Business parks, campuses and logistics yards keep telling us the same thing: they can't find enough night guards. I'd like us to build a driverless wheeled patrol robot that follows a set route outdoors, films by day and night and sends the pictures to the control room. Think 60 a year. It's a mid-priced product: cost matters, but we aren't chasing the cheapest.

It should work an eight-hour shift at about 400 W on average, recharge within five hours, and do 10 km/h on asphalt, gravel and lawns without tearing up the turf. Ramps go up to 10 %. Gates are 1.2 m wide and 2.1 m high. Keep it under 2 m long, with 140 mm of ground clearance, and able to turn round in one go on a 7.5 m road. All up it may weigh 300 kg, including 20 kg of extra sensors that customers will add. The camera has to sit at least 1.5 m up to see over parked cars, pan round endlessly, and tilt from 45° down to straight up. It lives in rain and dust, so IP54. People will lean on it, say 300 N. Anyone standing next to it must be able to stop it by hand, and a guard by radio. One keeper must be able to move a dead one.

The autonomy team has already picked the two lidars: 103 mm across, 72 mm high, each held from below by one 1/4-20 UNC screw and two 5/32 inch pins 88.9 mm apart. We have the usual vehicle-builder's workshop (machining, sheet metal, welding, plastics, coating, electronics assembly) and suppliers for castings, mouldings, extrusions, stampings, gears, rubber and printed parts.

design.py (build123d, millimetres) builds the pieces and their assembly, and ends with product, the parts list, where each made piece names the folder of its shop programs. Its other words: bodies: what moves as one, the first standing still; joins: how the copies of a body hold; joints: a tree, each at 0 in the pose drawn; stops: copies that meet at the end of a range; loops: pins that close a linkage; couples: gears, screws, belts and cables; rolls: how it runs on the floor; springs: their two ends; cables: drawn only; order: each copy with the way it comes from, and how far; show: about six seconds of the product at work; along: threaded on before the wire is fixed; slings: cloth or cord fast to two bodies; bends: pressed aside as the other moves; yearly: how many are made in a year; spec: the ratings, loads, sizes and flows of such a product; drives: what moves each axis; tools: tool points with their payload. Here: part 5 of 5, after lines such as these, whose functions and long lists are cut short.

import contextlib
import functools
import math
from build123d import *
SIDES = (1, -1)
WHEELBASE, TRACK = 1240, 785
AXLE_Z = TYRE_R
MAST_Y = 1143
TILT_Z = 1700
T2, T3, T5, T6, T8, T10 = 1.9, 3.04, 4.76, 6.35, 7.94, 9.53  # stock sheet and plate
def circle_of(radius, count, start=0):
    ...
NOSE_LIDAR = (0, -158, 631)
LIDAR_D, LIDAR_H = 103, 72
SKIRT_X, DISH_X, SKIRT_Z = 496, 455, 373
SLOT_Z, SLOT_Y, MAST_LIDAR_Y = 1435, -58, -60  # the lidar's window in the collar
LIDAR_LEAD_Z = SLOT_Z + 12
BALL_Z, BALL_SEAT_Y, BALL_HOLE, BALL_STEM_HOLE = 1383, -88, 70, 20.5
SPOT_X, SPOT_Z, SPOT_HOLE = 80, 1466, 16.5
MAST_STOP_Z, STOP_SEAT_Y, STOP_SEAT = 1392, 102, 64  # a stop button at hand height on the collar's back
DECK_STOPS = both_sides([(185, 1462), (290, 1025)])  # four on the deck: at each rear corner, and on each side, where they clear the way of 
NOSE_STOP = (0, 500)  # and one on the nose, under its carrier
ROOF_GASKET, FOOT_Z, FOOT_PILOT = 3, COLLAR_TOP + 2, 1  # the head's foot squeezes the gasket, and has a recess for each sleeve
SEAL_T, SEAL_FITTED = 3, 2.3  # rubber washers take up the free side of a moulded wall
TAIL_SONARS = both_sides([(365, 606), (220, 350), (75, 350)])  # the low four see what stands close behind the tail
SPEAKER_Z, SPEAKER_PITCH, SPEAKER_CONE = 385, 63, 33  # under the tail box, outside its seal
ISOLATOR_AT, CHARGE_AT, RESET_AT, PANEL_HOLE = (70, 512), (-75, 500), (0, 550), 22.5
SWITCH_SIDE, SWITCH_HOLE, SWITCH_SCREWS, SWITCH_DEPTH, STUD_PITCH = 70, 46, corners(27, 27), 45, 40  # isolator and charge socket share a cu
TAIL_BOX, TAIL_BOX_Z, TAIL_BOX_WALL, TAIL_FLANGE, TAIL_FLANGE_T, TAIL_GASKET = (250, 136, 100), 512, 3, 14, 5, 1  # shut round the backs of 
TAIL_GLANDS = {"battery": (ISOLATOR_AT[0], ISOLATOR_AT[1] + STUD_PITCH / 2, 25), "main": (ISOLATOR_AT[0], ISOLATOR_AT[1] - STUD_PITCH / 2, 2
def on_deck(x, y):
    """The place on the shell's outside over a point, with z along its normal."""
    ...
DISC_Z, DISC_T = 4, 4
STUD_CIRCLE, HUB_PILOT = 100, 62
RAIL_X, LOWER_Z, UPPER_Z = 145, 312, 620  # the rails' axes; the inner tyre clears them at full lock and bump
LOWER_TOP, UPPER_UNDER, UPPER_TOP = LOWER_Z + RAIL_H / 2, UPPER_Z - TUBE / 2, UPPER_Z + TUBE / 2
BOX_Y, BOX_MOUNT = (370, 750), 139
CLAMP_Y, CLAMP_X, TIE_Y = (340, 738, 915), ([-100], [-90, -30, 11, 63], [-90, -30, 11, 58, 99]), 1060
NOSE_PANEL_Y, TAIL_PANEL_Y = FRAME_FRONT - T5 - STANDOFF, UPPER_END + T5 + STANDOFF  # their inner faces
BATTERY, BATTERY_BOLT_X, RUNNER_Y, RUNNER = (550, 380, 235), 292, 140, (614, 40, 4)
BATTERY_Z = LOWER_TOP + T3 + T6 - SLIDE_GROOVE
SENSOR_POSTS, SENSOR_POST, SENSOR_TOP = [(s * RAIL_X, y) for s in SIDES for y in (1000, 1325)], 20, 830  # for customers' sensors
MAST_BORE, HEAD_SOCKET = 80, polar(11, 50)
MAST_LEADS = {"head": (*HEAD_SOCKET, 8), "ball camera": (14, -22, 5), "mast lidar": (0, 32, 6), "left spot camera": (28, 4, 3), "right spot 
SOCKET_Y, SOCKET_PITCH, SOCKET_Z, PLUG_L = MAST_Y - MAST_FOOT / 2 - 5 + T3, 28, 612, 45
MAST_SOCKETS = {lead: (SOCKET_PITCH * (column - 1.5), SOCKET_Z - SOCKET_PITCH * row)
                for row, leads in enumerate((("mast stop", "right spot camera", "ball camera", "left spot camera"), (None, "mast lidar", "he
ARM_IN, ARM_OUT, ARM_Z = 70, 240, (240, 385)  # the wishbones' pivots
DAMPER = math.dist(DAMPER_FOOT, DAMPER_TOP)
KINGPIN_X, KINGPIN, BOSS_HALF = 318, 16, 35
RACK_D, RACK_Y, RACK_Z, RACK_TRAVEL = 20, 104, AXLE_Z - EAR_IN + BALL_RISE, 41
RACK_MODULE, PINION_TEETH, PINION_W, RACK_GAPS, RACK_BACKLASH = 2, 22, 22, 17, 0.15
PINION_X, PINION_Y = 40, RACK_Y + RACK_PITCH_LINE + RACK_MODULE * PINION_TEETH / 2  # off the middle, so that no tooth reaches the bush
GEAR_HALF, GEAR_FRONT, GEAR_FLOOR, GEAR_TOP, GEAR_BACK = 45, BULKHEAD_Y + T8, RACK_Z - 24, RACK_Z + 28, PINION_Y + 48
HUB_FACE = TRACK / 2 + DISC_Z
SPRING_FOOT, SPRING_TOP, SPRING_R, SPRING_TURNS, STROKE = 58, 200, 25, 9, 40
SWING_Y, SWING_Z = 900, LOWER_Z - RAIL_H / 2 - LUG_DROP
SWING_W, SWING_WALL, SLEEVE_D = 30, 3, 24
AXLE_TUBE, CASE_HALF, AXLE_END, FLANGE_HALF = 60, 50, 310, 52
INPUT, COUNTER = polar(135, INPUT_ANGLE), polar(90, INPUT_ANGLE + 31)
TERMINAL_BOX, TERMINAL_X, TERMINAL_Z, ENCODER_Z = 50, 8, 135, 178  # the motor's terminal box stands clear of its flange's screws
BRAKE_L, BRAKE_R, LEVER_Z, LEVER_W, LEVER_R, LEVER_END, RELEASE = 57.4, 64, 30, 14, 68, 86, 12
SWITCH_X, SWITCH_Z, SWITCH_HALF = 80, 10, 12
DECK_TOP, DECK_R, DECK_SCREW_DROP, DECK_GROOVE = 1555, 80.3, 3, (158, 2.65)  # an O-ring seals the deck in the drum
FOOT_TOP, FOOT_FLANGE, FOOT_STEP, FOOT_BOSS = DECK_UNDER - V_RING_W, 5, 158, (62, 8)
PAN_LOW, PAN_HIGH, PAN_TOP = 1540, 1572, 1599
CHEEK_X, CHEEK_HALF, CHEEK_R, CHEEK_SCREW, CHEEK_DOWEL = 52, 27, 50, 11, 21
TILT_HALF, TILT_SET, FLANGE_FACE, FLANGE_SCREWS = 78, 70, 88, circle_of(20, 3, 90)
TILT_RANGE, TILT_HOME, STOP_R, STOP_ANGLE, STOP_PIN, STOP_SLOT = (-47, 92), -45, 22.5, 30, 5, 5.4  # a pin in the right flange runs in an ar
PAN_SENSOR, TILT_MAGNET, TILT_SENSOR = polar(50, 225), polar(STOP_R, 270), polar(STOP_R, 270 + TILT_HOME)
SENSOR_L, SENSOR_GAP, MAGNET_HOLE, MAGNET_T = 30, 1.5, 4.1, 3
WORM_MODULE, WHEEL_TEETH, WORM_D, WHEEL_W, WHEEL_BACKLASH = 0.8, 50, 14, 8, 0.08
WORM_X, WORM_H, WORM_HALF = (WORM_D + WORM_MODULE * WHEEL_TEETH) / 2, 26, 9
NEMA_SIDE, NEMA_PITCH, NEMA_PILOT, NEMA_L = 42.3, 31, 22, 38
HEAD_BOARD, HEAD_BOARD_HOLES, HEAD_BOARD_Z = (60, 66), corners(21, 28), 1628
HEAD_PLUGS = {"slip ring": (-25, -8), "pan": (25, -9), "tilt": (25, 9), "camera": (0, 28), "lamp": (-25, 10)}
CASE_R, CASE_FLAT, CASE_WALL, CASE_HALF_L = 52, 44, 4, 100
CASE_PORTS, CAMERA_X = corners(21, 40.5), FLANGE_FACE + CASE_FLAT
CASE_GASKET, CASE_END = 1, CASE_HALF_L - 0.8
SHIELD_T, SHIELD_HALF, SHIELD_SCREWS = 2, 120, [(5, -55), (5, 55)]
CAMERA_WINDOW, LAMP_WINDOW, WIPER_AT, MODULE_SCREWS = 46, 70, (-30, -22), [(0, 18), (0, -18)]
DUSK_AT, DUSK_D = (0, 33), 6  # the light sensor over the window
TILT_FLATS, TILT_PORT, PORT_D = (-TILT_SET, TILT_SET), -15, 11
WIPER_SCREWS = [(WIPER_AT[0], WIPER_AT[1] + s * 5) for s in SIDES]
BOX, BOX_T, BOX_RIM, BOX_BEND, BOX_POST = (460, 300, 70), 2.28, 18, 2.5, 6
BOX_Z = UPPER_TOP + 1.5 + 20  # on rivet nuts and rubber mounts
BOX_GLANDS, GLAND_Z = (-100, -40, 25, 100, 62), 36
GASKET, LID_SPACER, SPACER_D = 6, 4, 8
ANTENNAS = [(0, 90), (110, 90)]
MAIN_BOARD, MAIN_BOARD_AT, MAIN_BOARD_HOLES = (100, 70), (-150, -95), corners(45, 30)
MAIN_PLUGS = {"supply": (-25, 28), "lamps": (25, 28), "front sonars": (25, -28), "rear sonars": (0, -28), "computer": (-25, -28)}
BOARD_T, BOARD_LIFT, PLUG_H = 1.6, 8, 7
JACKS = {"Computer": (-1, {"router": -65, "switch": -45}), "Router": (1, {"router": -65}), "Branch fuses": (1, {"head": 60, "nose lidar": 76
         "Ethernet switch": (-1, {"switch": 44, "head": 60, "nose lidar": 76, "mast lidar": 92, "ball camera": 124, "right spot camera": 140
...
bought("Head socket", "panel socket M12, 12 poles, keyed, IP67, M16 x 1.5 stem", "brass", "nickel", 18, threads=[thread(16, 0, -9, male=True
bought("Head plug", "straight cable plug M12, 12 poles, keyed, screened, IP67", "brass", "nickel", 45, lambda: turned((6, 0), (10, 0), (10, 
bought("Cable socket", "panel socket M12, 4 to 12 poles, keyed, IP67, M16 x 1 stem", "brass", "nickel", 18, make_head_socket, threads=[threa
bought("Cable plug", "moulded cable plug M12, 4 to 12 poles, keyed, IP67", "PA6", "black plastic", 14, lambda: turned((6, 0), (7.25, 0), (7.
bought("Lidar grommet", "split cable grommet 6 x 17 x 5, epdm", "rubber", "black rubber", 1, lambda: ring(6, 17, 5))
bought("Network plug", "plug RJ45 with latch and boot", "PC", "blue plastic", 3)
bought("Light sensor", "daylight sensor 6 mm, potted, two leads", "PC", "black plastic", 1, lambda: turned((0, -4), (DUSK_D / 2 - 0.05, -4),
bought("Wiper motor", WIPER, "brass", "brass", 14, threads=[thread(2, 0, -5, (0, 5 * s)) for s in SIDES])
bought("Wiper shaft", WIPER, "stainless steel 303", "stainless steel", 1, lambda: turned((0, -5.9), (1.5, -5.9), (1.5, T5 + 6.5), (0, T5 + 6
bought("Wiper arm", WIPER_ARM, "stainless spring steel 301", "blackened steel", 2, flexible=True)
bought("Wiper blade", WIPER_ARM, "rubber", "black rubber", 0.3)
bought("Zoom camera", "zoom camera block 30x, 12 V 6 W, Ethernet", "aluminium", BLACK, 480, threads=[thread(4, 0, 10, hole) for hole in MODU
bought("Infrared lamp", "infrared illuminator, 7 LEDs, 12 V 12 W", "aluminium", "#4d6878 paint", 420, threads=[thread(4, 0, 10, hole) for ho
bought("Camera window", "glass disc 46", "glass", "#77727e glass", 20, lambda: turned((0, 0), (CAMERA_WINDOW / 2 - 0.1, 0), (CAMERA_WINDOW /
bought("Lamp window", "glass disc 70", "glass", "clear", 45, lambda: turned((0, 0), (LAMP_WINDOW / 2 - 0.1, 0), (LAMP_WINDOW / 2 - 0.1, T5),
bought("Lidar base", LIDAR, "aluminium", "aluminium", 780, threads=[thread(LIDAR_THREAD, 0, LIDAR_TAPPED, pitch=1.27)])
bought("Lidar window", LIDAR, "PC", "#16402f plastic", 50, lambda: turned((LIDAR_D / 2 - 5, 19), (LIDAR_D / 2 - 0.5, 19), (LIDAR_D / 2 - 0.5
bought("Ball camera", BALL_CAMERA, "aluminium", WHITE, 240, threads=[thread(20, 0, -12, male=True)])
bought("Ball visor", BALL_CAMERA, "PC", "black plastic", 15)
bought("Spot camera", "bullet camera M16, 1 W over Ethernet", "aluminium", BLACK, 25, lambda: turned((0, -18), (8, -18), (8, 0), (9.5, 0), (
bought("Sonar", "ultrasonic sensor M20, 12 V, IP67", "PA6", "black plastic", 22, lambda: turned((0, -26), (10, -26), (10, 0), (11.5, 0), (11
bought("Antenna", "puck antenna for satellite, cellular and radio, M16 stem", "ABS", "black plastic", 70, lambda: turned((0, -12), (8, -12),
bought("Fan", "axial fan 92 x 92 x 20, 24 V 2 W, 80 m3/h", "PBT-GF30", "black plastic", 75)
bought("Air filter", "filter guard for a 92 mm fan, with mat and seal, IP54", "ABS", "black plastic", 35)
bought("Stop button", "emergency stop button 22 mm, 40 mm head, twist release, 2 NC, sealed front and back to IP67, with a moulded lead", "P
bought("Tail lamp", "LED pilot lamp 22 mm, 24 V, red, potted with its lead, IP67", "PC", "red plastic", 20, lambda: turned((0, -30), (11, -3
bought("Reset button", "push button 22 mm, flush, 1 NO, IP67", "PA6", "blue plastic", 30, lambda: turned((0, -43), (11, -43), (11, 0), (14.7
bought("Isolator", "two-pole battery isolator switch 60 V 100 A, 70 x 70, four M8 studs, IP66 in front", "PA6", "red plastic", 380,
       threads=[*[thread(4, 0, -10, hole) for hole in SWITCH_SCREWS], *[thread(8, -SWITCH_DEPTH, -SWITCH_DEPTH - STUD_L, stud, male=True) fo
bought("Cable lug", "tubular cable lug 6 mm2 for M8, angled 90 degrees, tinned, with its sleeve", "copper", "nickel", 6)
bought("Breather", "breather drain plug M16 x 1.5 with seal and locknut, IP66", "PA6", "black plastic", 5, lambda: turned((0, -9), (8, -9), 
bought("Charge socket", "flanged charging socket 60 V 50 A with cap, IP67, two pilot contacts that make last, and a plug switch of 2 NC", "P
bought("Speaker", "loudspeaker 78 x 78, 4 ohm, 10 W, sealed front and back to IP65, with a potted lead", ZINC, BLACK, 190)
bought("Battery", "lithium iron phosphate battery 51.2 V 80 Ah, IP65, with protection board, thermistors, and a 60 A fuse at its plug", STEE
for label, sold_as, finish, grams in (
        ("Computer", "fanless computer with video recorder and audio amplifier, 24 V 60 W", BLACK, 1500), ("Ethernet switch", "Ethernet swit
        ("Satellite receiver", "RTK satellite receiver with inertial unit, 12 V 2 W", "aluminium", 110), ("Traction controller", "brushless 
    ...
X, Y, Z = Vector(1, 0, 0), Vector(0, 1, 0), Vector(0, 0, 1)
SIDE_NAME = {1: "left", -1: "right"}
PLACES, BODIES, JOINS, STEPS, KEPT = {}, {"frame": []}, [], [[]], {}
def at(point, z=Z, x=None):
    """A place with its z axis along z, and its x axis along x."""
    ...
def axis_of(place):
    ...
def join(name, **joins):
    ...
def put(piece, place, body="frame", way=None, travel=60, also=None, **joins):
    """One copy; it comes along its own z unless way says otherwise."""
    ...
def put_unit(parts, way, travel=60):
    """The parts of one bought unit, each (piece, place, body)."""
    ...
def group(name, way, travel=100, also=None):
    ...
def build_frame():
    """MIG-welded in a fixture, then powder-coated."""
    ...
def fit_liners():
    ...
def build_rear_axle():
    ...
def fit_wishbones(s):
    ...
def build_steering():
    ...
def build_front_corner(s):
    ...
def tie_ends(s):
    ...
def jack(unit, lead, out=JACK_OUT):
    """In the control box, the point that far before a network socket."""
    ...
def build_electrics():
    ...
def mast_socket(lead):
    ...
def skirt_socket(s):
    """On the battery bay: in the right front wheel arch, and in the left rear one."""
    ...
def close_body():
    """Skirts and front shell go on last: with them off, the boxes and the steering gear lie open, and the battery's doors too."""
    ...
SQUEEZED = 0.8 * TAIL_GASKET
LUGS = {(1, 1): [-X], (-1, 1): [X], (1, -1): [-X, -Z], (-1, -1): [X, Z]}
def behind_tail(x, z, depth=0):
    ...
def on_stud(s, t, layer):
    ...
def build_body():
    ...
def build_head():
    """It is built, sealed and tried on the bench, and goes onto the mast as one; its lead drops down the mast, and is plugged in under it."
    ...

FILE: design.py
def fit_cameras(mast):
    for s in SIDES:
        axle = mast * at((0, 0, TILT_Z), X * s, Y * s)
        case = mast * at((s * CAMERA_X, 0, TILT_Z), Y * -s, X * s)
        front, back = (mast * at((s * CAMERA_X, t * CASE_HALF_L, TILT_Z), Y * t, X) for t in (-1, 1))
        put("Camera case", case, "tilt", X * s)
        for x, y in FLANGE_SCREWS:
            put(button(4, 12), axle * Pos(x, y, FLANGE_FACE + CASE_WALL), "tilt", travel=110)
        for end in (front, back):
            put("Case gasket", end * Pos(0, 0, CASE_END - CASE_HALF_L), "tilt")
        with group(SIDE_NAME[s] + " case back", Y, 210):
            put("Case back", back, "tilt")
            put("Infrared lamp" if s > 0 else "Zoom camera", back * Rot(180, 0, 0), "tilt")
            for x, y in MODULE_SCREWS:
                put(button(4, 12), back * Pos(x, y, T5), "tilt")
        with group(SIDE_NAME[s] + " bezel", -Y):
            bezel = put("Lamp bezel" if s > 0 else "Camera bezel", front, "tilt")
            put("Lamp window" if s > 0 else "Camera window", front, "tilt", glue=bezel)
            if s < 0:
                put("Light sensor", front * Pos(*DUSK_AT), "tilt", glue=bezel)
                wiper = front * Pos(*WIPER_AT)
                shaft = put_unit([("Wiper motor", wiper, "tilt"), ("Wiper shaft", wiper, "wiper")], Y)[1]
                for x, y in WIPER_SCREWS:
                    put(screw(2, 8), front * Pos(x, y, T5), "tilt")
        for end, fastener in ((front, sunk(12)), (back, button(3, 12))):
            for x, y in CASE_PORTS:
                put(fastener, end * Pos(x, y, T5), "tilt")
        if s < 0:
            join(put_unit([(part, wiper * Rot(0, 0, -15), "wiper") for part in ("Wiper arm", "Wiper blade")], -Y)[0], press=shaft)
        put("Sunshield", case, "tilt", Z)
        for y, z in SHIELD_SCREWS:
            put(button(3, 6), case * at((CASE_FLAT + SHIELD_T, y, z), X), "tilt")


def fit_wheels():
    for y, end in ((0, " front wheel"), (WHEELBASE, " rear wheel")):
        for s in SIDES:
            axle, body = at((0, y, AXLE_Z), X * s, Y), SIDE_NAME[s] + end
            put_unit([(piece, axle * Pos(0, 0, TRACK / 2), body) for piece in ("Tyre", "Rim")], X * s, 260)
            for x, z in circle_of(STUD_CIRCLE / 2, 4):
                put("Wheel nut", axle * Pos(x, z, HUB_FACE + DISC_T), body, travel=120)


build_frame()
build_rear_axle()
fit_liners()
fit_wishbones(1)
fit_wishbones(-1)
build_steering()
build_front_corner(1)
build_front_corner(-1)
build_electrics()
build_body()
build_head()
close_body()
fit_wheels()


# ---- Axes
BUMP, SWING, REDUCTION, WIPE = 13.4, 6.5, 28, 90
RACK_RATIO = math.radians(RACK_MODULE * PINION_TEETH / 2)
PINION_TURN = round(RACK_TRAVEL / RACK_RATIO, 1)  # the inner wheel then stands at 31 degrees, the outer at 24
JOINTS, LOOPS, COUPLES, SPRINGS, BENDS = [], [], [], [], []


def joint(name, kind, on, point, axis, moves=None, **more):
    JOINTS.append({"name": name, "type": kind, "on": on, "moves": moves or name, "at": list(point), "axis": list(axis), **more})


def damper_joints(name, on, pin_axis):
    place, (body, _, spring, _, rubber) = KEPT[name]
    along = lambda z: list((place * Pos(0, 0, z)).position)
    joint(name, "hinge", on, along(0), pin_axis)
    joint(name + " stroke", "slide", name, along(SPRING_TOP), axis_of(place), name + " rod", range=[-STROKE, STROKE])
    LOOPS.append({"between": [name + " rod", "frame"], "at": along(DAMPER), "axis": list(pin_axis)})
    SPRINGS.append({"copy": spring, "from": [name, along(SPRING_FOOT)], "to": [name + " rod", along(SPRING_TOP)]})
    BENDS.append([rubber, body])


def couple(follows, drive, ratio, follower, driver, **more):
    COUPLES.append({"follows": follows, "drive": drive, "ratio": ratio, "between": [follower, driver], **more})


joint("steering", "hinge", "frame", (PINION_X, PINION_Y, RACK_Z), Z, "pinion", range=[-PINION_TURN, PINION_TURN])
joint("steering rotor", "hinge", "frame", (PINION_X, PINION_Y, GEAR_TOP + 170), Z)
joint("rack", "slide", "frame", (0, RACK_Y, RACK_Z), X, range=[-RACK_TRAVEL, RACK_TRAVEL])
couple("rack", "steering", RACK_RATIO, "Rack-1", "Pinion-1")
couple("steering rotor", "steering", 50, "Steering rotor-1", "Steering output-1", unit=True)
joint("rear suspension", "hinge", "frame", (0, SWING_Y, SWING_Z), X, "swing arm", range=[-SWING, SWING])
for s, side in SIDE_NAME.items():
    joint(side + " suspension", "hinge", "frame", (s * ARM_IN, 0, ARM_Z[0]), Y * -s, side + " lower wishbone", range=[-BUMP, BUMP])
    joint(side + " upright", "hinge", side + " lower wishbone", (s * ARM_OUT, 0, ARM_Z[0]), Y)
    joint(side + " upper wishbone", "hinge", "frame", (s * ARM_IN, 0, ARM_Z[1]), Y * -s)
    LOOPS.append({"between": [side + " upper wishbone", side + " upright"], "at": [s * ARM_OUT, 0, ARM_Z[1]], "axis": list(Y)})
    joint(side + " kingpin", "hinge", side + " upright", (s * KINGPIN_X, 0, AXLE_Z), Z, side + " knuckle")
    joint(side + " front wheel", "hinge", side + " knuckle", (s * TRACK / 2, 0, AXLE_Z), X)
    inner, outer = tie_ends(s)
    joint(side + " tie rod", "ball", "rack", inner, (outer - inner).normalized())
    LOOPS.append({"between": [side + " tie rod", side + " knuckle"], "at": list(outer), "type": "ball"})
    damper_joints(side + " front damper", side + " upright", Y)
    damper_joints(side + " rear damper", "swing arm", X)
    joint(side + " rear wheel", "hinge", "swing arm", (s * TRACK / 2, WHEELBASE, AXLE_Z), X)
for name, (y, z) in (("differential", (0, 0)), ("countershaft", COUNTER), ("motor rotor", INPUT)):
    joint(name, "hinge", "swing arm", (0, WHEELBASE + y, AXLE_Z + z), X)
for k, side in enumerate(SIDE_NAME.values()):
    couple(side + " rear wheel", "differential", 1, f"Side gear-{k + 1}", "Differential cage-1", unit=True)
couple("countershaft", "differential", -5.6, "Countershaft-1", "Differential cage-1", unit=True)
couple("motor rotor", "countershaft", -REDUCTION / 5.6, "Input shaft-1", "Countershaft-1", unit=True)
joint("brake release", "hinge", "swing arm", (-CASE_HALF - LEVER_Z, WHEELBASE + INPUT[0], AXLE_Z + INPUT[1]), Z, range=[0, RELEASE], holds_by=["Brake lever-1", "Brake body-1"])
joint("pan", "hinge", "frame", (0, MAST_Y, PAN_HIGH), Z)
joint("tilt", "hinge", "pan", (0, MAST_Y, TILT_Z), -X, range=list(TILT_RANGE))
joint("pan worm", "hinge", "pan", (WORM_X, MAST_Y, DECK_TOP + WORM_H), Y)
joint("tilt worm", "hinge", "pan", (CHEEK_X - WORM_H, MAST_Y + WORM_X, TILT_Z), -Z)
couple("pan worm", "pan", WHEEL_TEETH, "Worm-1", "Worm wheel-1")
couple("tilt worm", "tilt", -WHEEL_TEETH, "Worm-2", "Worm wheel-2")
joint("wiper", "hinge", "tilt", (WIPER_AT[0] - CAMERA_X, MAST_Y - CASE_HALF_L, TILT_Z + WIPER_AT[1]), -Y, range=[0, WIPE])

# ---- Cables. Each line is one sheathed cable; except at the isolator, its cores and lugs and the small wire-to-board plugs are not drawn
# Rails: battery 51.2 V with its 60 A fuse -> isolator -> 50 A fuse -> two contactors in series -> traction controller (35 A, 80 A for seconds)
#   and steering drive (12 A). "battery" and "main" are 2 x 6 mm2; the return is "minus".
#   Charging, 25 A: socket -> charge relay -> 35 A fuse -> the isolator's load studs. The charger's 12 V on the pilot contacts ("pilot") closes the relay:
#   the socket is dead without a charger in it, and with the isolator off.
#   Behind the 15 A fuse: "precharge", and the converters of 24 V 15 A and 12 V 10 A, which end on the rail terminals.
#   Rail terminals: safety relay and radio stop 2 A, fan 1 A; to the control box by "supply and CAN", on 1.5 mm2, 10 A of 24 V (5.2 A drawn at most) and 7.5 A of 12 V.
#   Branch fuses there, 24 V: computer 4 A, switch 2 A, head 2 A, head motors 2 A, vehicle board 1 A, CAN bridge 1 A, fan 1 A; 12 V: each lidar 2 A, router 1 A.
#   The computer feeds the receiver, and the switch the ball and spot cameras, each port with its own current limit.
#   The vehicle board makes 12 V 1 A for the sonars; the head board makes 12 V 2 A for the zoom camera, lamp and wiper.
# Drive CAN, 120 ohm at both ends: traction controller, "controller CAN", steering drive, "drive CAN", rail terminals, "supply and CAN", branch fuses
#   (with the vehicle board, the computer's port, on a stub), "bridge", CAN bridge.
# Head CAN, a bus of its own, isolated, 120 ohm at both ends: CAN bridge, "head CAN", branch fuses, "head", "head lead", slip ring, head board.
# Traction motor: traction controller, "motor" (3 x 6 mm2, screened); its Hall sensors and encoder: "motor feedback" (12 cores, screened).
# Brake: that controller's brake output, "brake"; it closes without power.
# Steering servo and its absolute encoder: steering drive, "steering". Pan and tilt steppers: drivers on the head board, "pan", "tilt"; their home sensors: its inputs.
# Wiper and lamp: transistors on the head board, "zoom camera", "wiper", "infrared lamp"; light sensor: the zoom camera's input. Fans: "fan", always on.
# The leads of head and lidars end on the branch fuses, where their Ethernet pairs go on by patch leads to the switch; the zoom camera's is "video".
#   In the head, plugs are 4 x 8 at most and pass the tilt shaft; a loop in each case lets the camera or lamp come out far enough to be unplugged.
# Sonars: RS-485 from the vehicle board, in two chains. The robot backs at 0.5 m/s at most.
# Safety relay: both channels run through the six stop buttons ("stop", "second stop", "right side stop", "left side stop", "nose stop", "mast stop"), the radio stop ("radio stop"), the switch on the brake's
#   hand release ("brake switch") and the charge socket's plug switch ("plug switch", "reset"): it cannot drive with the brake held off, or plugged in.
#   The vehicle board holds its watchdog input only while the computer answers ("relay supply", "supply and CAN", "vehicle board"). It drops both
#   contactors, "brake permit" and the 24 V of the head motors, and picks up again only by the button on the tail ("reset").
CABLES = []


def cable(name, d, *route, finish="black rubber"):
    """A cable along the corners of its route; a name in the route is the body that carries what follows."""
    body, points = "frame", []
    for item in route:
        if isinstance(item, str):
            body = item
        else:
            points.append((body, Vector(item)))
    ways = [(b - a).normalized() for (_, a), (_, b) in zip(points, points[1:])]
    through = [(*points[0], ways[0])]
    for (body, corner), before, after in zip(points[1:], ways, ways[1:]):
        cut = 3.2 * d * math.tan(math.radians(before.get_angle(after) / 2))
        if cut > 0.2:
            through += [(body, corner - before * cut, before), (body, corner + after * cut, after)]
    through.append((*points[-1], ways[-1]))
    CABLES.append({"name": name, "d": d, "finish": finish, "through": [[body, [round(v, 2) for v in point], [round(v, 3) for v in way]] for body, point, way in through]})


def gland(box, side, row, dy=0, dz=0, reach=50):
    """From inside an equipment box out through one of its glands."""
    y, z = BOX_Y[box] + BOX_GLANDS[row] + dy, BOX_Z + GLAND_Z + dz
    return (side * (BOX[0] / 2 - 14), y, z), (side * (BOX[0] / 2 + reach), y, z)


def within(box, *points):
    """Points from the middle of a box's floor."""
    return [(x, BOX_Y[box] + y, BOX_Z + z) for x, y, z in points]


def main_plug(name, z):
    """Up out of a plug on the vehicle board."""
    x, y = MAIN_BOARD_AT[0] + MAIN_PLUGS[name][0], MAIN_BOARD_AT[1] + MAIN_PLUGS[name][1]
    return within(CONTROL, (x, y, BOX_T + BOARD_LIFT + BOARD_T + PLUG_H), (x, y, z))


def lane(x, start):
    """From that y under the boxes, rearward through the clamps."""
    return (x, start, CROSSING), (x, start + 45, OVER), (x, 800, OVER), (x, 880, UNDER)


def to_the_tail(name, lane_x, leave, depth):
    """Down from a lane, which it leaves at that y, through a gland of the tail box, to that depth behind the panel."""
    x, z, _ = TAIL_GLANDS[name]
    return (lane_x, leave, UNDER), behind_tail(x, z, TAIL_BOX[2] + 55), behind_tail(x, z, depth)


def lug_end(s, t, layer):
    return on_stud(s, t, layer) + LUGS[s, t][layer] * LUG_REACH - Y * LUG_L


def on_socket(seat, out, dx=0):
    """The point that far before a cable socket's seat; its own lead leaves at -9, and its plug's at 4 + PLUG_L."""
    return (seat * Pos(0, 0, out)).position + X * dx


def along_the_arm(s, k):
    """Through the tie of a trailing arm, as the upper (0) or the lower (1) of its two cables."""
    sizes = ARM_CABLES[s]
    x, z = s * (RAIL_X + SWING_W / 2 + sizes[k] / 2), SWING_Z + (sizes[1] if k == 0 else -sizes[0]) / 2
    return "swing arm", (x, TIE_Y - 40, z), (x, TIE_Y + 22, z)


def behind_stop(k, dx, back):
    """A point behind a stop button on the deck, and the button's back."""
    seat = on_deck(*DECK_STOPS[k])
    return [tuple((seat * Pos(0, 0, SEAL_FITTED - 47 - run)).position + X * dx) for run in (back, 0)]


def head_plug(name, x, dz=0):
    y, z = MAST_Y + HEAD_PLUGS[name][0], HEAD_BOARD_Z + HEAD_PLUGS[name][1] + dz
    return "pan", (BOARD_LIFT + BOARD_T + PLUG_H - CHEEK_X, y, z), (x, y, z)


CONTROL, POWER = 0, 1
OVER, UNDER, PORT = UPPER_TOP + 8, UPPER_UNDER + 8, BOX_Z + GLAND_Z  # in the clamps under the boxes and behind the power box, and through the glands
CROSSING, LID, OUTSIDE = OVER + 8, BOX[2] + LID_SPACER + T3, BOX[0] / 2 + 72
NOSE_FACE, TAIL_FACE = NOSE_PANEL_Y - T3, TAIL_PANEL_Y + T3
PLUG_Z = BATTERY_Z + BATTERY[2] - 50
SHEATH = TAIL_BOX[2] - 12
cable("battery", 12, (297, 693, PLUG_Z), (342, 693, PLUG_Z), (342, 832, 560), (100, 832, 592), (100, 888, UNDER), *to_the_tail("battery", 100, 1210, SHEATH), finish="orange rubber")
cable("main", 12, *within(POWER, (165, -100, GLAND_Z)), gland(POWER, 1, 0, reach=72)[1], (OUTSIDE, 790, OVER + 2), (87.5, 790, OVER + 2), (87.5, 880, UNDER), *to_the_tail("main", 87.5, 1150, SHEATH), finish="orange rubber")
for name, t in (("battery", 1), ("main", -1)):
    for s, pole, colour in ((-1, "plus", "red"), (1, "minus", "black")):
        x, z, _ = TAIL_GLANDS[name]
        cable(f"{name} {pole}", 5, behind_tail(x + 2.6 * s, z, SHEATH), lug_end(s, t, 0), finish=colour + " rubber")
for name, d, finish, *route in (
        ("charge to isolator", 5, "red", lug_end(-1, -1, 1), lug_end(-1, -1, 1) - Y * 17, behind_tail(4, 510, 82.3), behind_tail(4, 510, 30)),
        ("relay to fuse", 5, "red", behind_tail(-18, 510, 30), behind_tail(-18, 510, 57), behind_tail(-18, 468, 57), behind_tail(-18, 468, 40)),
        ("socket to relay", 5, "red", behind_tail(6, 463, 40), behind_tail(6, 463, 72), behind_tail(-66, 494, 72), behind_tail(-66, 494, SWITCH_DEPTH - T3 - SQUEEZED)),
        ("charge minus", 5, "black", lug_end(1, -1, 1), lug_end(1, -1, 1) - Y * 17, behind_tail(-84, 490, 82.3), behind_tail(-84, 490, SWITCH_DEPTH - T3 - SQUEEZED)),
        ("pilot", 3, "black", behind_tail(-68, 508, SWITCH_DEPTH - T3 - SQUEEZED), behind_tail(-68, 508, 55), behind_tail(-42, 490, 55), behind_tail(-42, 476, 25), behind_tail(-27, 476, 25)),
        ("plug switch", 4, "yellow", behind_tail(-80, 512, SWITCH_DEPTH - T3 - SQUEEZED), behind_tail(-80, 512, 60), behind_tail(-6, RESET_AT[1], 60), behind_tail(-6, RESET_AT[1], 43 - T3 - SEAL_FITTED))):
    cable(name, d, *route, finish=finish + " rubber")
for name, d, finish, *route in (
        ("fuse to contactors", 6, "red", (95, -105, 25), (30, -105, 25)), ("contactor to contactor", 6, "red", (-20, -105, 25), (-85, -105, 25)),
        ("contactors to controller", 8, "orange", (-100, -82, 46), (-100, 10, 46), (-20, 75, 46), (25, 75, 46)), ("controller to steering drive", 7, "orange", (25, 110, 25), (-88, 110, 25)),
        ("minus", 6, "black", (100, -90, 38), (100, 43, 38)), ("precharge", 3, "red", (100, -90, 31), (100, 43, 31)),
        ("fuse to converters", 5, "red", (140, -90, 18), (140, -50, 18), (120, -50, 18)), ("converter to converter", 5, "red", (30, -50, 18), (-5, -50, 18)),
        ("24 V rail", 5, "red", (30, -26, 14), (-125, -26, 14)), ("12 V rail", 5, "red", (-95, -40, 18), (-125, -40, 18)),
        ("drive CAN", 4, "violet", (-150, 20, 15), (-150, 43, 15)), ("controller CAN", 4, "violet", (-88, 90, 15), (25, 90, 15)),
        ("relay supply", 6, "black", (-125, -3, 34), (0, -3, 34), (70, -3, 44.2), (108, -3, 44.2)), ("radio stop", 5, "black", (50, 5, 15), (108, 5, 15)),
        ("brake permit", 4, "black", (108, 22, 20), (85, 22, 20), (85, 43, 20)),
        ("contactor coils", 4, "black", (125, -8, 44), (125, -62, 44), (15, -62, 44), (15, -82, 44)), ("second coil", 4, "black", (-20, -95, 44), (-85, -95, 44)),
        ("fan", 3, "black", (64, -5, 60), (-60, -5, 60), (-135, -10, 60), (-135, -10, BOX_T + 45)),
        *[("radio antenna", 2.5, "black", (x, y, LID - 12), (x, y, 55), (end, 60, 55), (end, 17, 55), (end, 17, BOX_T + 26)) for (x, y), end in zip(ANTENNAS, (0, 35))]):
    cable(name, d, *within(POWER, *route), finish=finish + " rubber")
for name, d, finish, *route in (
        ("computer supply", 5, "black", (35, -30, 26), (5, -30, 26), (5, 60, 26), (-30, 60, 26)), ("switch supply", 4, "black", (108, -25, 28), (108, 70, 28)), ("router supply", 4, "black", (50, -75, 20), (50, -100, 20), (15, -100, 20)),
        ("bridge", 5, "violet", (100, -75, 15), (100, -94, 15)), ("head CAN", 4, "violet", (120, -75, 15), (120, -94, 15)),
        ("receiver", 4, "black", (-110, -25, 15), (-88, -25, 15), (-88, 20, 15)), ("fan", 3, "black", (64, -40, 66), (48, -40, 66), (48, -40, BOX_T + 45)),
        ("router", 5, "blue", jack("Router", "router"), jack("Computer", "router")),
        ("computer to switch", 5, "blue", jack("Computer", "switch"), jack("Computer", "switch", 38), jack("Ethernet switch", "switch", 88), jack("Ethernet switch", "switch")),
        *[(lead + " patch", 5, "blue", jack("Branch fuses", lead), jack("Ethernet switch", lead)) for lead in JACKS["Branch fuses"][1]],
        ("satellite antenna", 2.5, "black", (*ANTENNAS[0], LID - 12), (*ANTENNAS[0], 57), (-20, 0, 57), (-140, -15, 57), (-140, -15, BOX_T + 22)),
        ("cellular antenna", 2.5, "black", (*ANTENNAS[1], LID - 12), (*ANTENNAS[1], 53), (40, 50, 53), (0, -95, 53), (0, -95, BOX_T + 26))):
    cable(name, d, *within(CONTROL, *route), finish=finish + " rubber")
cable("vehicle board", 4, *main_plug("supply", 44), *within(CONTROL, (-60, -58, 44), (35, -58, 44)))
cable("board to computer", 4, *main_plug("computer", 51), *within(CONTROL, (-190, -10, 51), (-190, 20, 51)))
cable("supply and CAN", 10, *within(POWER, (-175, -40, GLAND_Z)), gland(POWER, -1, 1, reach=66)[1], gland(CONTROL, -1, 1, reach=66)[1], *within(CONTROL, (35, -40, GLAND_Z)))
MOTOR_Y, MOTOR_Z = WHEELBASE + INPUT[0], AXLE_Z + INPUT[1]
cable("motor", ARM_CABLES[1][0], *within(POWER, (165, 100, GLAND_Z)), gland(POWER, 1, 3, reach=82)[1], (312, 905, 615), (235, 1000, 615), (235, 950, 380),
      *along_the_arm(1, 0), (220, 1250, MOTOR_Z + 66), (CASE_HALF + TERMINAL_Z + 5, MOTOR_Y + TERMINAL_X - TERMINAL_BOX / 2, MOTOR_Z + 66), finish="orange rubber")

cable("motor feedback", ARM_CABLES[1][1], *within(POWER, (165, BOX_GLANDS[4], GLAND_Z)), gland(POWER, 1, 4)[1], (275, 870, 615), (215, 960, 615), (215, 925, 360),
      *along_the_arm(1, 1), (CASE_HALF + ENCODER_Z, 1160, 265), (CASE_HALF + ENCODER_Z, 1215, MOTOR_Z), (CASE_HALF + ENCODER_Z, MOTOR_Y - 39, MOTOR_Z), finish="green rubber")
cable("brake", ARM_CABLES[-1][0], *within(POWER, (25, 55, GLAND_Z - 3), (-40, 55, GLAND_Z - 3), (-75, 25, GLAND_Z - 3)), gland(POWER, -1, 2, 0, -3)[1], (-275, 880, 620), (-225, 970, 620), (-225, 950, 380),
      *along_the_arm(-1, 0), (-210, 1200, 320), (-210, 1290, 345), (-160, 1345, 345), (-CASE_HALF - BRAKE_L, 1345, 345))
cable("brake switch", ARM_CABLES[-1][1], *within(POWER, (108, 28, 44.2), (70, 28, 44.2), (0, 25, GLAND_Z + 3)), gland(POWER, -1, 2, 0, 3, 57)[1], (-284, 884, 620), (-232, 978, 620), (-232, 930, 355),
      *along_the_arm(-1, 1), (-220, 1200, 305), (-218, 1285, 360),
      *[(-CASE_HALF - SWITCH_Z, MOTOR_Y + y, MOTOR_Z + z) for y, z in ((-40, BRAKE_R + 5), (25, BRAKE_R + 5), (SWITCH_X, 30), (SWITCH_X, SWITCH_HALF))], finish="yellow rubber")
cable("steering", 10, *within(POWER, (-172, 100, GLAND_Z)), gland(POWER, -1, 3, reach=68)[1], (-298, 770, OVER), (-100, 770, OVER), (-100, 260, OVER), (PINION_X + 35, 205, OVER), (PINION_X + 35, PINION_Y, 590), (PINION_X + 35, PINION_Y, GEAR_TOP + 214), finish="orange rubber")


def to_the_socket(name, lane_x):
    """Out of the last clamp: down to its socket's row, then across to it."""
    seat, z = mast_socket(name), MAST_SOCKETS[name][1]
    return (lane_x, 952, UNDER), (lane_x, 990, z), on_socket(seat, -28), on_socket(seat, -9)


def from_the_relay(dy, dz, reach, x, cross):
    inside, outside = gland(POWER, 1, 2, dy, dz, reach)
    return (172, *inside[1:]), outside, (outside[0], cross, CROSSING), *lane(x, cross)


cable("stop", 5, *from_the_relay(3.5, 2, 60, 70, 692), *to_the_socket("stop", 70))
cable("stop lead", 5, on_socket(mast_socket("stop"), 4 + PLUG_L), on_socket(mast_socket("stop"), 130), (42, 1290, 660), (70, 1408, 678), *behind_stop(0, 5, 32))
cable("second stop", 5, *behind_stop(0, -5, 18)[::-1], *behind_stop(3, 5, 18))
cable("right side stop", 5, *behind_stop(3, -5, 18)[::-1], (-258, 1402, 664), (-262, 1345, 664), *behind_stop(2, -5, 18))
cable("left side stop", 5, *behind_stop(2, 5, 18)[::-1], *behind_stop(1, 0, 18))
cable("nose stop", 4, *from_the_relay(0, 6, 85, -90, 630)[:4], (-90, 585, OVER), (-90, 312, OVER), (-90, 275, 585), (-90, -100, 585),
      (NOSE_STOP[0], -150, NOSE_STOP[1]), (NOSE_STOP[0], NOSE_FACE - SEAL_FITTED + 47, NOSE_STOP[1]))
cable("reset", 6, *from_the_relay(0, -4.5, 50, 56, 675), (56, 980, UNDER), (63, 1020, UNDER), *to_the_tail("reset", 63, 1210, 43 - T3 - SEAL_FITTED))
cable("tail lamps", 4, *main_plug("lamps", GLAND_Z + 4), *within(CONTROL, (-160, -96, GLAND_Z + 4)), *gland(CONTROL, -1, 0, 4, 4, 44), (-274, 310, CROSSING), *lane(-43, 310),
      (-43, 935, UNDER), (-62, 1000, UNDER), (-62, 1300, UNDER), (-62, 1400, 668), (-123, 1425, 668), (-123, TAIL_FACE - 30, 668))
cable("second lamp", 4, (-117, TAIL_FACE - 30, 668), (-117, 1445, 668), (120, 1445, 668), (120, TAIL_FACE - 30, 668))
cable("speaker", 5, *within(CONTROL, (-200, 100, GLAND_Z)), gland(CONTROL, -1, 3)[1], (-280, 530, CROSSING), *lane(-80, 530),
      (-80, 1290, UNDER), (-150, 1370, 560), behind_tail(-150, 520, 29), behind_tail(-150, SPEAKER_Z, 29), behind_tail(-25, SPEAKER_Z, 29))
cable("nose lidar", 6, *within(CONTROL, (140, -75, GLAND_Z), (140, -100, GLAND_Z)), gland(CONTROL, 1, 0)[1], (280, 192, PORT), (40, 192, 665), (40, 120, 665), (0, 60, 690), (0, -40, 690), (0, -85, OVER - 3), (0, NOSE_LIDAR[1] + LIDAR_D / 2, OVER - 3), finish="blue rubber")
cable("front sonars", 4, *main_plug("front sonars", GLAND_Z + 2), *gland(CONTROL, -1, 0, -4, 2, 44), (-274, 195, PORT), (-105, 195, PORT), (-105, 195, 585), (-105, -160, 585), (-170, -172, 552), (-300, -172, 558), (-300, NOSE_FACE + 26, 558))
cable("nose sonar", 4, (-292, NOSE_FACE + 26, 558), (-292, -182, 558), (296, -182, 558), (296, NOSE_FACE + 26, 558))
RIGHT, LEFT, SONAR_BACK = skirt_socket(-1), skirt_socket(1), 26
cable("rear sonars", 4, *main_plug("rear sonars", GLAND_Z - 3), *gland(CONTROL, -1, 0, 0, -3, 60), (-326, 330, 612), (-326, 410, 612), on_socket(RIGHT, -44, 4), on_socket(RIGHT, -9, 4))
cable("right skirt", 4, on_socket(RIGHT, 4 + PLUG_L), on_socket(RIGHT, 86), (-365, 280, 575), (-395, 308, 598), (SONAR_BACK - DISH_X, 308, 598))
cable("left skirt", 4, on_socket(LEFT, 4 + PLUG_L), on_socket(LEFT, 86), (385, 986, 575), (385, 866, 622), (DISH_X - SONAR_BACK, 866, 622))
for s, start in ((-1, (on_socket(RIGHT, -9, -4), on_socket(RIGHT, -60, -4), (-334, 480, 612))), (1, (on_socket(LEFT, -9), on_socket(LEFT, -42), (330, 858, 612)))):
    cable("skirt sonar", 4, (s * (DISH_X - SONAR_BACK), 316, 598), (s * 400, 316, 598), (s * 400, 400, 640), (s * 400, 760, 640), (s * 400, 858, 622), (s * (DISH_X - SONAR_BACK), 858, 622))
    cable("tail sonar", 4, *start, (s * 332, 1000, 612), (s * 320, 1370, 630), (s * 369, 1430, 606), (s * 369, TAIL_FACE - SONAR_BACK, 606))
for (x0, z0), (x1, z1) in zip(TAIL_SONARS, TAIL_SONARS[1:]):
    back, turn, between = TAIL_FACE - SONAR_BACK, TAIL_FACE - SONAR_BACK - 14, [(math.copysign(240, x0), TAIL_FACE - SONAR_BACK - 14, 490)] * (z0 != z1)
    cable("tail sonars", 4, (x0 - 4, back, z0), (x0 - 4, turn, z0), *between, (x1 + 4, turn, z1), (x1 + 4, back, z1))


def up_the_mast(name, start, top, *onward, **more):
    """From the end of a lane to its socket, and from the plug up the mast's tube."""
    x, y, d = MAST_LEADS[name]
    plug = on_socket(mast_socket(name), 4 + PLUG_L)
    cable(name, d, *start, *to_the_socket(name, start[-1][0]), **more)
    cable(name + " lead", d, plug, (x, MAST_Y + y, plug.Z), (x, MAST_Y + y, top), *onward, **more)


def from_control(inner, row, dy, dz, reach, x, cross):
    inside, outside = gland(CONTROL, 1, row, dy, dz, reach)
    return *within(CONTROL, *inner), inside, outside, (outside[0], cross, CROSSING), *lane(x, cross)


def from_switch(lead, dy):
    x, _, z = jack("Ethernet switch", lead)
    return jack("Ethernet switch", lead), (x, BOX_GLANDS[2] + dy, z), (x + 22, BOX_GLANDS[2] + dy, z), (200, BOX_GLANDS[2] + dy, GLAND_Z)


up_the_mast("head", from_control([(165, -36.5, GLAND_Z)], 1, 3.5, 0, 58, 14, 380), FOOT_Z - FOOT_BOSS[1] - 4 - 55)
up_the_mast("mast lidar", from_control([(165, -44.5, GLAND_Z)], 1, -4.5, 0, 68, -2, 368), LIDAR_LEAD_Z, (0, MAST_Y + MAST_LIDAR_Y + LIDAR_D / 2, LIDAR_LEAD_Z), finish="blue rubber")
up_the_mast("ball camera", from_control(from_switch("ball camera", -4), 2, -4, 0, 60, 5, 432), BALL_Z, (0, MAST_Y + BALL_SEAT_Y + 12, BALL_Z), finish="blue rubber")
for s in SIDES:
    lead, dy = SIDE_NAME[s] + " spot camera", 3 + 2 * s
    up_the_mast(lead, from_control(from_switch(lead, dy), 2, dy, 0, 48 - 3 * s, 25 * s, 474 + 3 * s), SPOT_Z, (s * 62, MAST_Y - 4, SPOT_Z), (s * (SPOT_X - 4), MAST_Y + SLOT_Y + 30, SPOT_Z), (s * (SPOT_X - 4), MAST_Y + SLOT_Y + 18, SPOT_Z))
up_the_mast("mast stop", from_the_relay(-3.5, 2, 42, -35, 658), MAST_STOP_Z, (-7, MAST_Y + 22, MAST_STOP_Z), (-7, MAST_Y + STOP_SEAT_Y - 47, MAST_STOP_Z))
cable("head socket", 5, *[(HEAD_SOCKET[0] / 3, MAST_Y + HEAD_SOCKET[1] / 3, z) for z in (FOOT_Z - FOOT_BOSS[1] + 9, PAN_TOP - 18)])
cable("slip ring", 3, *head_plug("slip ring", -1.5), (-1.5, MAST_Y, HEAD_BOARD_Z - 8), (-1.5, MAST_Y, PAN_TOP + 6))
LOOP_X = FLANGE_FACE + 11.5


def camera_loop(dz):
    """Through the tilt shaft, and in a loop to the front of the camera's block."""
    z = TILT_Z + math.copysign(21, dz)
    return (-LOOP_X, MAST_Y, TILT_Z + dz), (-LOOP_X, MAST_Y - 60, TILT_Z + dz), (20 - CAMERA_X, MAST_Y - 60, z), (20 - CAMERA_X, MAST_Y - 10, z)


cable("video", 3, "pan", (1.5, MAST_Y, PAN_TOP + 6), (1.5, MAST_Y, 1630), (-10, MAST_Y - 44, 1640), (-16, MAST_Y - 58, TILT_Z - 2), "tilt", (TILT_PORT - 1, MAST_Y, TILT_Z - 2), *camera_loop(-2), finish="blue rubber")
cable("pan home", 2, *head_plug("pan", -22, -4), (-26, MAST_Y - 10, 1606), (PAN_SENSOR[0], MAST_Y + PAN_SENSOR[1], 1584), (PAN_SENSOR[0], MAST_Y + PAN_SENSOR[1], FOOT_TOP + SENSOR_GAP + SENSOR_L))
cable("tilt home", 2, *head_plug("tilt", -25, 4), (-25, MAST_Y - TILT_SENSOR[0], TILT_Z + TILT_SENSOR[1]), (SENSOR_GAP + SENSOR_L - TILT_HALF, MAST_Y - TILT_SENSOR[0], TILT_Z + TILT_SENSOR[1]))
cable("pan", 3, *head_plug("pan", -15), (-15, MAST_Y + 52, 1590), (WORM_X - NEMA_SIDE / 2, MAST_Y + 52, 1590))
cable("tilt", 3, *head_plug("tilt", -24), (-10, MAST_Y + 25, 1645), (CHEEK_X - WORM_H - NEMA_SIDE / 2, MAST_Y + 25, 1645))
cable("zoom camera", 3, *head_plug("camera", -19), (-24, MAST_Y - 54, 1656), (-19, MAST_Y - 56, TILT_Z + 2), "tilt", (TILT_PORT, MAST_Y, TILT_Z + 2), *camera_loop(2))
cable("infrared lamp", 3, *head_plug("lamp", -11), (-5, MAST_Y - 54, 1660), (-9, MAST_Y - 52, TILT_Z), "tilt", (TILT_PORT + 1.5, MAST_Y, TILT_Z),
      (LOOP_X, MAST_Y, TILT_Z), (LOOP_X, MAST_Y - 45, TILT_Z), (CAMERA_X - 15, MAST_Y - 45, TILT_Z + 13), (CAMERA_X - 15, MAST_Y + CASE_HALF_L - 12, TILT_Z + 13))
cable("light sensor", 2, "tilt", *[(-CAMERA_X, MAST_Y + y, TILT_Z + z) for y, z in ((4 - CASE_HALF_L, DUSK_AT[1]), (-60, DUSK_AT[1]), (-35, 24.5), (-10, 24.5))])
cable("wiper", 2, "tilt", (-CAMERA_X - 21, MAST_Y - 10, TILT_Z - 22), (-CAMERA_X - 21, MAST_Y - 25, TILT_Z - 22), (-CAMERA_X - 30, MAST_Y - 50, TILT_Z - 22), (-CAMERA_X - 30, MAST_Y - CASE_HALF_L + 32, TILT_Z - 22))


def copies(piece):
    shape = SHAPES[piece]()
    return [place * shape for place in PLACES[piece]]


if __name__ == "__main__":
    assembly = Compound(children=[
        *copies("Lower rail"),  # Lower rail
        *copies("Cross tube"),  # Cross tube
        *copies("Bulkhead"),  # Bulkhead
        *copies("Bay floor"),  # Bay floor
        *copies("Bay wall"),  # Bay wall
        *copies("Post"),  # Post
        *copies("Upper rail"),  # Upper rail
        *copies("Strut"),  # Strut
        *copies("Crush sleeve"),  # Crush sleeve
        *copies("Pivot lug"),  # Pivot lug
        *copies("Damper tower"),  # Damper tower
        *copies("Nose carrier"),  # Nose carrier
        *copies("Tow eye"),  # Tow eye
        *copies("Tail carrier"),  # Tail carrier
        *copies("Lidar shelf"),  # Lidar shelf
        *copies("Mast seat"),  # Mast seat
        *copies("Socket plate"),  # Socket plate
        *copies("Sensor post"),  # Sensor post
        *copies("Clinch nut M5"),  # Clinch nut M5
        *copies("Rivet nut"),  # Rivet nut
        *copies("Cable clamp"),  # Cable clamp
        *copies("Rail plug"),  # Rail plug
        *copies("Gear case"),  # Gear case
        *copies("Differential cage"),  # Differential cage
        *copies("Side gear"),  # Side gear
        *copies("Countershaft"),  # Countershaft
        *copies("Input shaft"),  # Input shaft
        *copies("Motor housing"),  # Motor housing
        *copies("Motor stator"),  # Motor stator
        *copies("Motor rotor"),  # Motor rotor
        *copies("Socket screw M8x25"),  # Socket screw M8x25
        *copies("Brake body"),  # Brake body
        *copies("Brake disc"),  # Brake disc
        *copies("Brake lever"),  # Brake lever
        *copies("Brake switch"),  # Brake switch
        *copies("Socket screw M6x70"),  # Socket screw M6x70
        *copies("Axle tube"),  # Axle tube
        *copies("Trailing arm"),  # Trailing arm
        *copies("Arm gusset"),  # Arm gusset
        *copies("Axle flange"),  # Axle flange
        *copies("Bearing housing"),  # Bearing housing
        *copies("Arm sleeve"),  # Arm sleeve
        *copies("Damper block"),  # Damper block
        *copies("Pivot bush"),  # Pivot bush
        *copies("Motor cable tie"),  # Motor cable tie
        *copies("Bearing 6205 inner ring"),  # Bearing 6205 inner ring
        *copies("Bearing 6205 outer ring"),  # Bearing 6205 outer ring
        *copies("Circlip"),  # Circlip
        *copies("Shaft seal"),  # Shaft seal
        *copies("Half shaft"),  # Half shaft
        *copies("Key"),  # Key
        *copies("Rear hub"),  # Rear hub
        *copies("Wheel stud"),  # Wheel stud
        *copies("Hub washer"),  # Hub washer
        *copies("Lock nut M16"),  # Lock nut M16
        *copies("Socket screw M8x20"),  # Socket screw M8x20
        *copies("Brake cable tie"),  # Brake cable tie
        *copies("Shim"),  # Shim
        *copies("Short pin"),  # Short pin
        *copies("Pin washer"),  # Pin washer
        *copies("Lock nut M8"),  # Lock nut M8
        *copies("Rear damper body"),  # Rear damper body
        *copies("Rear damper rod"),  # Rear damper rod
        *copies("Rear damper spring"),  # Rear damper spring
        *copies("Rear damper bush"),  # Rear damper bush
        *copies("Rear bump rubber"),  # Rear bump rubber
        *copies("Front liner"),  # Front liner
        *copies("Button screw M6x50"),  # Button screw M6x50
        *copies("Lock nut M6"),  # Lock nut M6
        *copies("Rear liner"),  # Rear liner
        *copies("Wishbone"),  # Wishbone
        *copies("Long pin"),  # Long pin
        *copies("Steering housing"),  # Steering housing
        *copies("Rack bush"),  # Rack bush
        *copies("Rack"),  # Rack
        *copies("Steering gearbox"),  # Steering gearbox
        *copies("Steering output"),  # Steering output
        *copies("Steering servo"),  # Steering servo
        *copies("Steering rotor"),  # Steering rotor
        *copies("Pinion"),  # Pinion
        *copies("Socket screw M6x18"),  # Socket screw M6x18
        *copies("Rack yoke"),  # Rack yoke
        *copies("Yoke spring"),  # Yoke spring
        *copies("Yoke plug"),  # Yoke plug
        *copies("Inner ball socket"),  # Inner ball socket
        *copies("Inner ball stud"),  # Inner ball stud
        *copies("Tie rod"),  # Tie rod
        *copies("Rack boot"),  # Rack boot
        *copies("Large boot clip"),  # Large boot clip
        *copies("Small boot clip"),  # Small boot clip
        *copies("Jam nut"),  # Jam nut
        *copies("Outer ball socket"),  # Outer ball socket
        *copies("Outer ball stud"),  # Outer ball stud
        *copies("Upright"),  # Upright
        *copies("Kingpin bush"),  # Kingpin bush
        *copies("Left knuckle"),  # Left knuckle
        *copies("Spindle"),  # Spindle
        *copies("Kingpin"),  # Kingpin
        *copies("Washer M12"),  # Washer M12
        *copies("Lock nut M12"),  # Lock nut M12
        *copies("Front hub"),  # Front hub
        *copies("Hub spacer"),  # Hub spacer
        *copies("Hub cap"),  # Hub cap
        *copies("Fork pin"),  # Fork pin
        *copies("Front damper body"),  # Front damper body
        *copies("Front damper rod"),  # Front damper rod
        *copies("Front damper spring"),  # Front damper spring
        *copies("Front damper bush"),  # Front damper bush
        *copies("Front bump rubber"),  # Front bump rubber
        *copies("Right knuckle"),  # Right knuckle
        *copies("Cable socket"),  # Cable socket
        *copies("Panel nut M16"),  # Panel nut M16
        *copies("Battery slide"),  # Battery slide
        *copies("Countersunk screw M3x8"),  # Countersunk screw M3x8
        *copies("Battery"),  # Battery
        *copies("Rubber mount"),  # Rubber mount
        *copies("Control box"),  # Control box
        *copies("Box post"),  # Box post
        *copies("Box rim"),  # Box rim
        *copies("Clinch nut M4"),  # Clinch nut M4
        *copies("Clinch nut M3"),  # Clinch nut M3
        *copies("Cable gland M16"),  # Cable gland M16
        *copies("Gland nut M16"),  # Gland nut M16
        *copies("Cable gland M25"),  # Cable gland M25
        *copies("Gland nut M25"),  # Gland nut M25
        *copies("Computer"),  # Computer
        *copies("Ethernet switch"),  # Ethernet switch
        *copies("Branch fuses"),  # Branch fuses
        *copies("Router"),  # Router
        *copies("Satellite receiver"),  # Satellite receiver
        *copies("CAN bridge"),  # CAN bridge
        *copies("Socket screw M4x8"),  # Socket screw M4x8
        *copies("Board standoff"),  # Board standoff
        *copies("Vehicle board"),  # Vehicle board
        *copies("Button screw M3x6"),  # Button screw M3x6
        *copies("Network plug"),  # Network plug
        *copies("Socket screw M6x8"),  # Socket screw M6x8
        *copies("Lid gasket"),  # Lid gasket
        *copies("Lid spacer"),  # Lid spacer
        *copies("Box lid"),  # Box lid
        *copies("Antenna"),  # Antenna
        *copies("Fan"),  # Fan
        *copies("Air filter"),  # Air filter
        *copies("Socket screw M4x40"),  # Socket screw M4x40
        *copies("Lock nut M4"),  # Lock nut M4
        *copies("Socket screw M4x20"),  # Socket screw M4x20
        *copies("Button screw M4x16"),  # Button screw M4x16
        *copies("Power box"),  # Power box
        *copies("Traction controller"),  # Traction controller
        *copies("Steering drive"),  # Steering drive
        *copies("Converter 24 V"),  # Converter 24 V
        *copies("Converter 12 V"),  # Converter 12 V
        *copies("Safety relay"),  # Safety relay
        *copies("Radio stop"),  # Radio stop
        *copies("Rail terminals"),  # Rail terminals
        *copies("Contactor"),  # Contactor
        *copies("Fuse holder"),  # Fuse holder
        *copies("Mast tube"),  # Mast tube
        *copies("Mast foot"),  # Mast foot
        *copies("Mast plate"),  # Mast plate
        *copies("Head post"),  # Head post
        *copies("Washer M10"),  # Washer M10
        *copies("Socket screw M10x35"),  # Socket screw M10x35
        *copies("Lock nut M10"),  # Lock nut M10
        *copies("Lidar base"),  # Lidar base
        *copies("Lidar window"),  # Lidar window
        *copies("Pin bar"),  # Pin bar
        *copies("Lidar pin"),  # Lidar pin
        *copies("Nose lidar screw"),  # Nose lidar screw
        *copies("Lidar hood"),  # Lidar hood
        *copies("Insert M4"),  # Insert M4
        *copies("Rear shell"),  # Rear shell
        *copies("Joint bow"),  # Joint bow
        *copies("Insert M6"),  # Insert M6
        *copies("Rear bow"),  # Rear bow
        *copies("Sealing washer M22"),  # Sealing washer M22
        *copies("Stop button"),  # Stop button
        *copies("Panel nut M22"),  # Panel nut M22
        *copies("Socket screw M6x50"),  # Socket screw M6x50
        *copies("Bay door"),  # Bay door
        *copies("Door stiffener"),  # Door stiffener
        *copies("Button screw M5x8"),  # Button screw M5x8
        *copies("Skirt pillar"),  # Skirt pillar
        *copies("Button screw M5x10"),  # Button screw M5x10
        *copies("Panel standoff"),  # Panel standoff
        *copies("Nose panel"),  # Nose panel
        *copies("Sonar"),  # Sonar
        *copies("Panel nut M20"),  # Panel nut M20
        *copies("Tail panel"),  # Tail panel
        *copies("Tail lamp"),  # Tail lamp
        *copies("Switch gasket"),  # Switch gasket
        *copies("Isolator"),  # Isolator
        *copies("Charge socket"),  # Charge socket
        *copies("Button screw M4x12"),  # Button screw M4x12
        *copies("Cable lug"),  # Cable lug
        *copies("Reset button"),  # Reset button
        *copies("Charge relay"),  # Charge relay
        *copies("Charge fuse"),  # Charge fuse
        *copies("Speaker"),  # Speaker
        *copies("Tail gasket"),  # Tail gasket
        *copies("Tail box"),  # Tail box
        *copies("Breather"),  # Breather
        *copies("Mast fairing"),  # Mast fairing

        *copies("Button screw M5x12"),  # Button screw M5x12
        *copies("Collar seal"),  # Collar seal
        *copies("Mast collar"),  # Mast collar
        *copies("Spot camera"),  # Spot camera
        *copies("Sealing washer M16"),  # Sealing washer M16
        *copies("Mast shelf"),  # Mast shelf
        *copies("Post sleeve"),  # Post sleeve
        *copies("Lidar seat"),  # Lidar seat
        *copies("Lidar pad"),  # Lidar pad
        *copies("Long lidar pin"),  # Long lidar pin
        *copies("Mast lidar screw"),  # Mast lidar screw
        *copies("Lidar grommet"),  # Lidar grommet
        *copies("Ball camera"),  # Ball camera
        *copies("Ball visor"),  # Ball visor
        *copies("Sealing washer M20"),  # Sealing washer M20
        *copies("Roof gasket"),  # Roof gasket
        *copies("Pan hub"),  # Pan hub
        *copies("Bearing 6804 inner ring"),  # Bearing 6804 inner ring
        *copies("Bearing 6804 outer ring"),  # Bearing 6804 outer ring
        *copies("Pan spacer"),  # Pan spacer
        *copies("Pan deck"),  # Pan deck
        *copies("Countersunk screw M3x16"),  # Countersunk screw M3x16
        *copies("Pan post"),  # Pan post
        *copies("Worm wheel"),  # Worm wheel
        *copies("Tolerance ring"),  # Tolerance ring
        *copies("Slip ring stator"),  # Slip ring stator
        *copies("Slip ring rotor"),  # Slip ring rotor
        *copies("Worm bracket"),  # Worm bracket
        *copies("Stepper"),  # Stepper
        *copies("Stepper rotor"),  # Stepper rotor
        *copies("Thrust bearing shaft ring"),  # Thrust bearing shaft ring
        *copies("Thrust bearing housing ring"),  # Thrust bearing housing ring
        *copies("Worm"),  # Worm
        *copies("Button screw M3x8"),  # Button screw M3x8
        *copies("Bearing 625 inner ring"),  # Bearing 625 inner ring
        *copies("Bearing 625 outer ring"),  # Bearing 625 outer ring
        *copies("Worm adjuster"),  # Worm adjuster
        *copies("Set screw M3x3"),  # Set screw M3x3
        *copies("Socket screw M4x16"),  # Socket screw M4x16
        *copies("Dowel"),  # Dowel
        *copies("Diamond pin"),  # Diamond pin
        *copies("Home sensor"),  # Home sensor
        *copies("Sensor nut"),  # Sensor nut
        *copies("Tilt shaft"),  # Tilt shaft
        *copies("Cable bush"),  # Cable bush
        *copies("Tilt spacer"),  # Tilt spacer
        *copies("Cheek"),  # Cheek
        *copies("Head board"),  # Head board
        *copies("Deck O-ring"),  # Deck O-ring
        *copies("Drum"),  # Drum
        *copies("Drum gasket"),  # Drum gasket
        *copies("Tilt flange"),  # Tilt flange
        *copies("Set screw M4x5"),  # Set screw M4x5
        *copies("Magnet"),  # Magnet
        *copies("Stop pin"),  # Stop pin
        *copies("Head cover"),  # Head cover
        *copies("Tilt seal"),  # Tilt seal
        *copies("Socket screw M4x25"),  # Socket screw M4x25
        *copies("Socket screw M4x14"),  # Socket screw M4x14
        *copies("Camera case"),  # Camera case
        *copies("Case gasket"),  # Case gasket
        *copies("Case back"),  # Case back
        *copies("Infrared lamp"),  # Infrared lamp
        *copies("Lamp bezel"),  # Lamp bezel
        *copies("Lamp window"),  # Lamp window
        *copies("Countersunk screw M3x12"),  # Countersunk screw M3x12
        *copies("Button screw M3x12"),  # Button screw M3x12
        *copies("Sunshield"),  # Sunshield
        *copies("Zoom camera"),  # Zoom camera
        *copies("Camera bezel"),  # Camera bezel
        *copies("Camera window"),  # Camera window
        *copies("Light sensor"),  # Light sensor
        *copies("Wiper motor"),  # Wiper motor
        *copies("Wiper shaft"),  # Wiper shaft
        *copies("Socket screw M2x8"),  # Socket screw M2x8
        *copies("Wiper arm"),  # Wiper arm
        *copies("Wiper blade"),  # Wiper blade
        *copies("Pan seal"),  # Pan seal
        *copies("Head foot"),  # Head foot
        *copies("Head socket"),  # Head socket
        *copies("Head plug"),  # Head plug
        *copies("Socket screw M6x20"),  # Socket screw M6x20
        *copies("Lead plug"),  # Lead plug
        *copies("Cable plug"),  # Cable plug
        *copies("Front shell"),  # Front shell
        *copies("Front bow"),  # Front bow
        *copies("Middle bow"),  # Middle bow
        *copies("Edge bow"),  # Edge bow
        *copies("Left nose block"),  # Left nose block
        *copies("Right nose block"),  # Right nose block
        *copies("Large washer"),  # Large washer
        *copies("Socket screw M6x35"),  # Socket screw M6x35
        *copies("Left skirt"),  # Left skirt
        *copies("Right skirt"),  # Right skirt
        *copies("Tyre"),  # Tyre
        *copies("Rim"),  # Rim
        *copies("Wheel nut"),  # Wheel nut
    ])

product = {
    "name": "Outdoor patrol robot",
    "yearly": 60,
    "pieces": PIECES,
    "bodies": BODIES,
    "joins": JOINS,
    "joints": JOINTS,
    "stops": [{"joint": "steering", "at": -PINION_TURN, "between": ["Inner ball socket-1", "Steering housing-1"]}, {"joint": "steering", "at": PINION_TURN, "between": ["Inner ball socket-2", "Rack bush-1"]},
              *[{"joint": "tilt", "at": end, "between": ["Stop pin-1", "Cheek-2"]} for end in TILT_RANGE]],
    "loops": LOOPS,
    "couples": COUPLES,
    "springs": SPRINGS,
    "bends": BENDS,
    "slings": [[f"Rack boot-{k + 1}", "frame", side + " tie rod"] for k, side in enumerate(SIDE_NAME.values())],  # each folds between the housing and its rod
    "rolls": {"along": [0, -1, 0], "wheels": [[f"{side} {end} wheel", f"Tyre-{k + 1}"] for k, (end, side) in enumerate((end, side) for end in ("front", "rear") for side in SIDE_NAME.values())], "driven_by": "left rear wheel"},  # both rear wheels drive
    "drives": [
        # 4.8 N m (11.5 peak) x 28 x 0.94, shared by the differential
        {"joint": "differential", "by": ["Motor stator-1", "Motor rotor-1"], "rated": 126, "peak": 300, "speed": 640, "brake": True},
        # 1.27 N m x 50 x 0.9; the amplifier's current limit holds the peak to what the rack and ball joints bear
        {"joint": "steering", "by": ["Steering servo-1", "Steering rotor-1"], "rated": 57, "peak": 60, "speed": 360},
        # 0.4 N m x 50 x 0.26 from rest, and 0.3 N m x 50 x 0.35 running; the seals take 0.6 N m at most, and the worms lock themselves
        {"joint": "pan", "by": KEPT["pan worm"], "rated": 4, "peak": 5.2, "speed": 60},
        {"joint": "tilt", "by": KEPT["tilt worm"], "rated": 4, "peak": 5.2, "speed": 40},
        {"joint": "wiper", "by": ["Wiper motor-1", "Wiper shaft-1"], "rated": 0.1, "peak": 0.2, "speed": 180}],
    "tools": [{"on": f"Sensor post-{k + 1}", "at": [x, y, SENSOR_TOP], "payload_kg": 5} for k, (x, y) in enumerate(SENSOR_POSTS)],
    "cables": CABLES,
    "order": STEPS[0],
    "show": [
        {"move": {"differential": 200, "pan": 50}, "seconds": 1.5},
        {"move": {"steering": 100, "pan": -100, "tilt": 45, "wiper": WIPE}, "seconds": 1.5},
        {"move": {"steering": -100, "pan": 100, "tilt": -30, "wiper": 0}, "seconds": 1.5},
        {"move": {"steering": 0, "pan": 0, "tilt": 0}, "seconds": 1},
        {"move": {"differential": 400}, "seconds": 1}],
    "spec": {"size": [995, 1835, 1775], "grams": 266000, "volts": 51.2, "watts": 400, "run_hours": 8, "ip": 54},
}
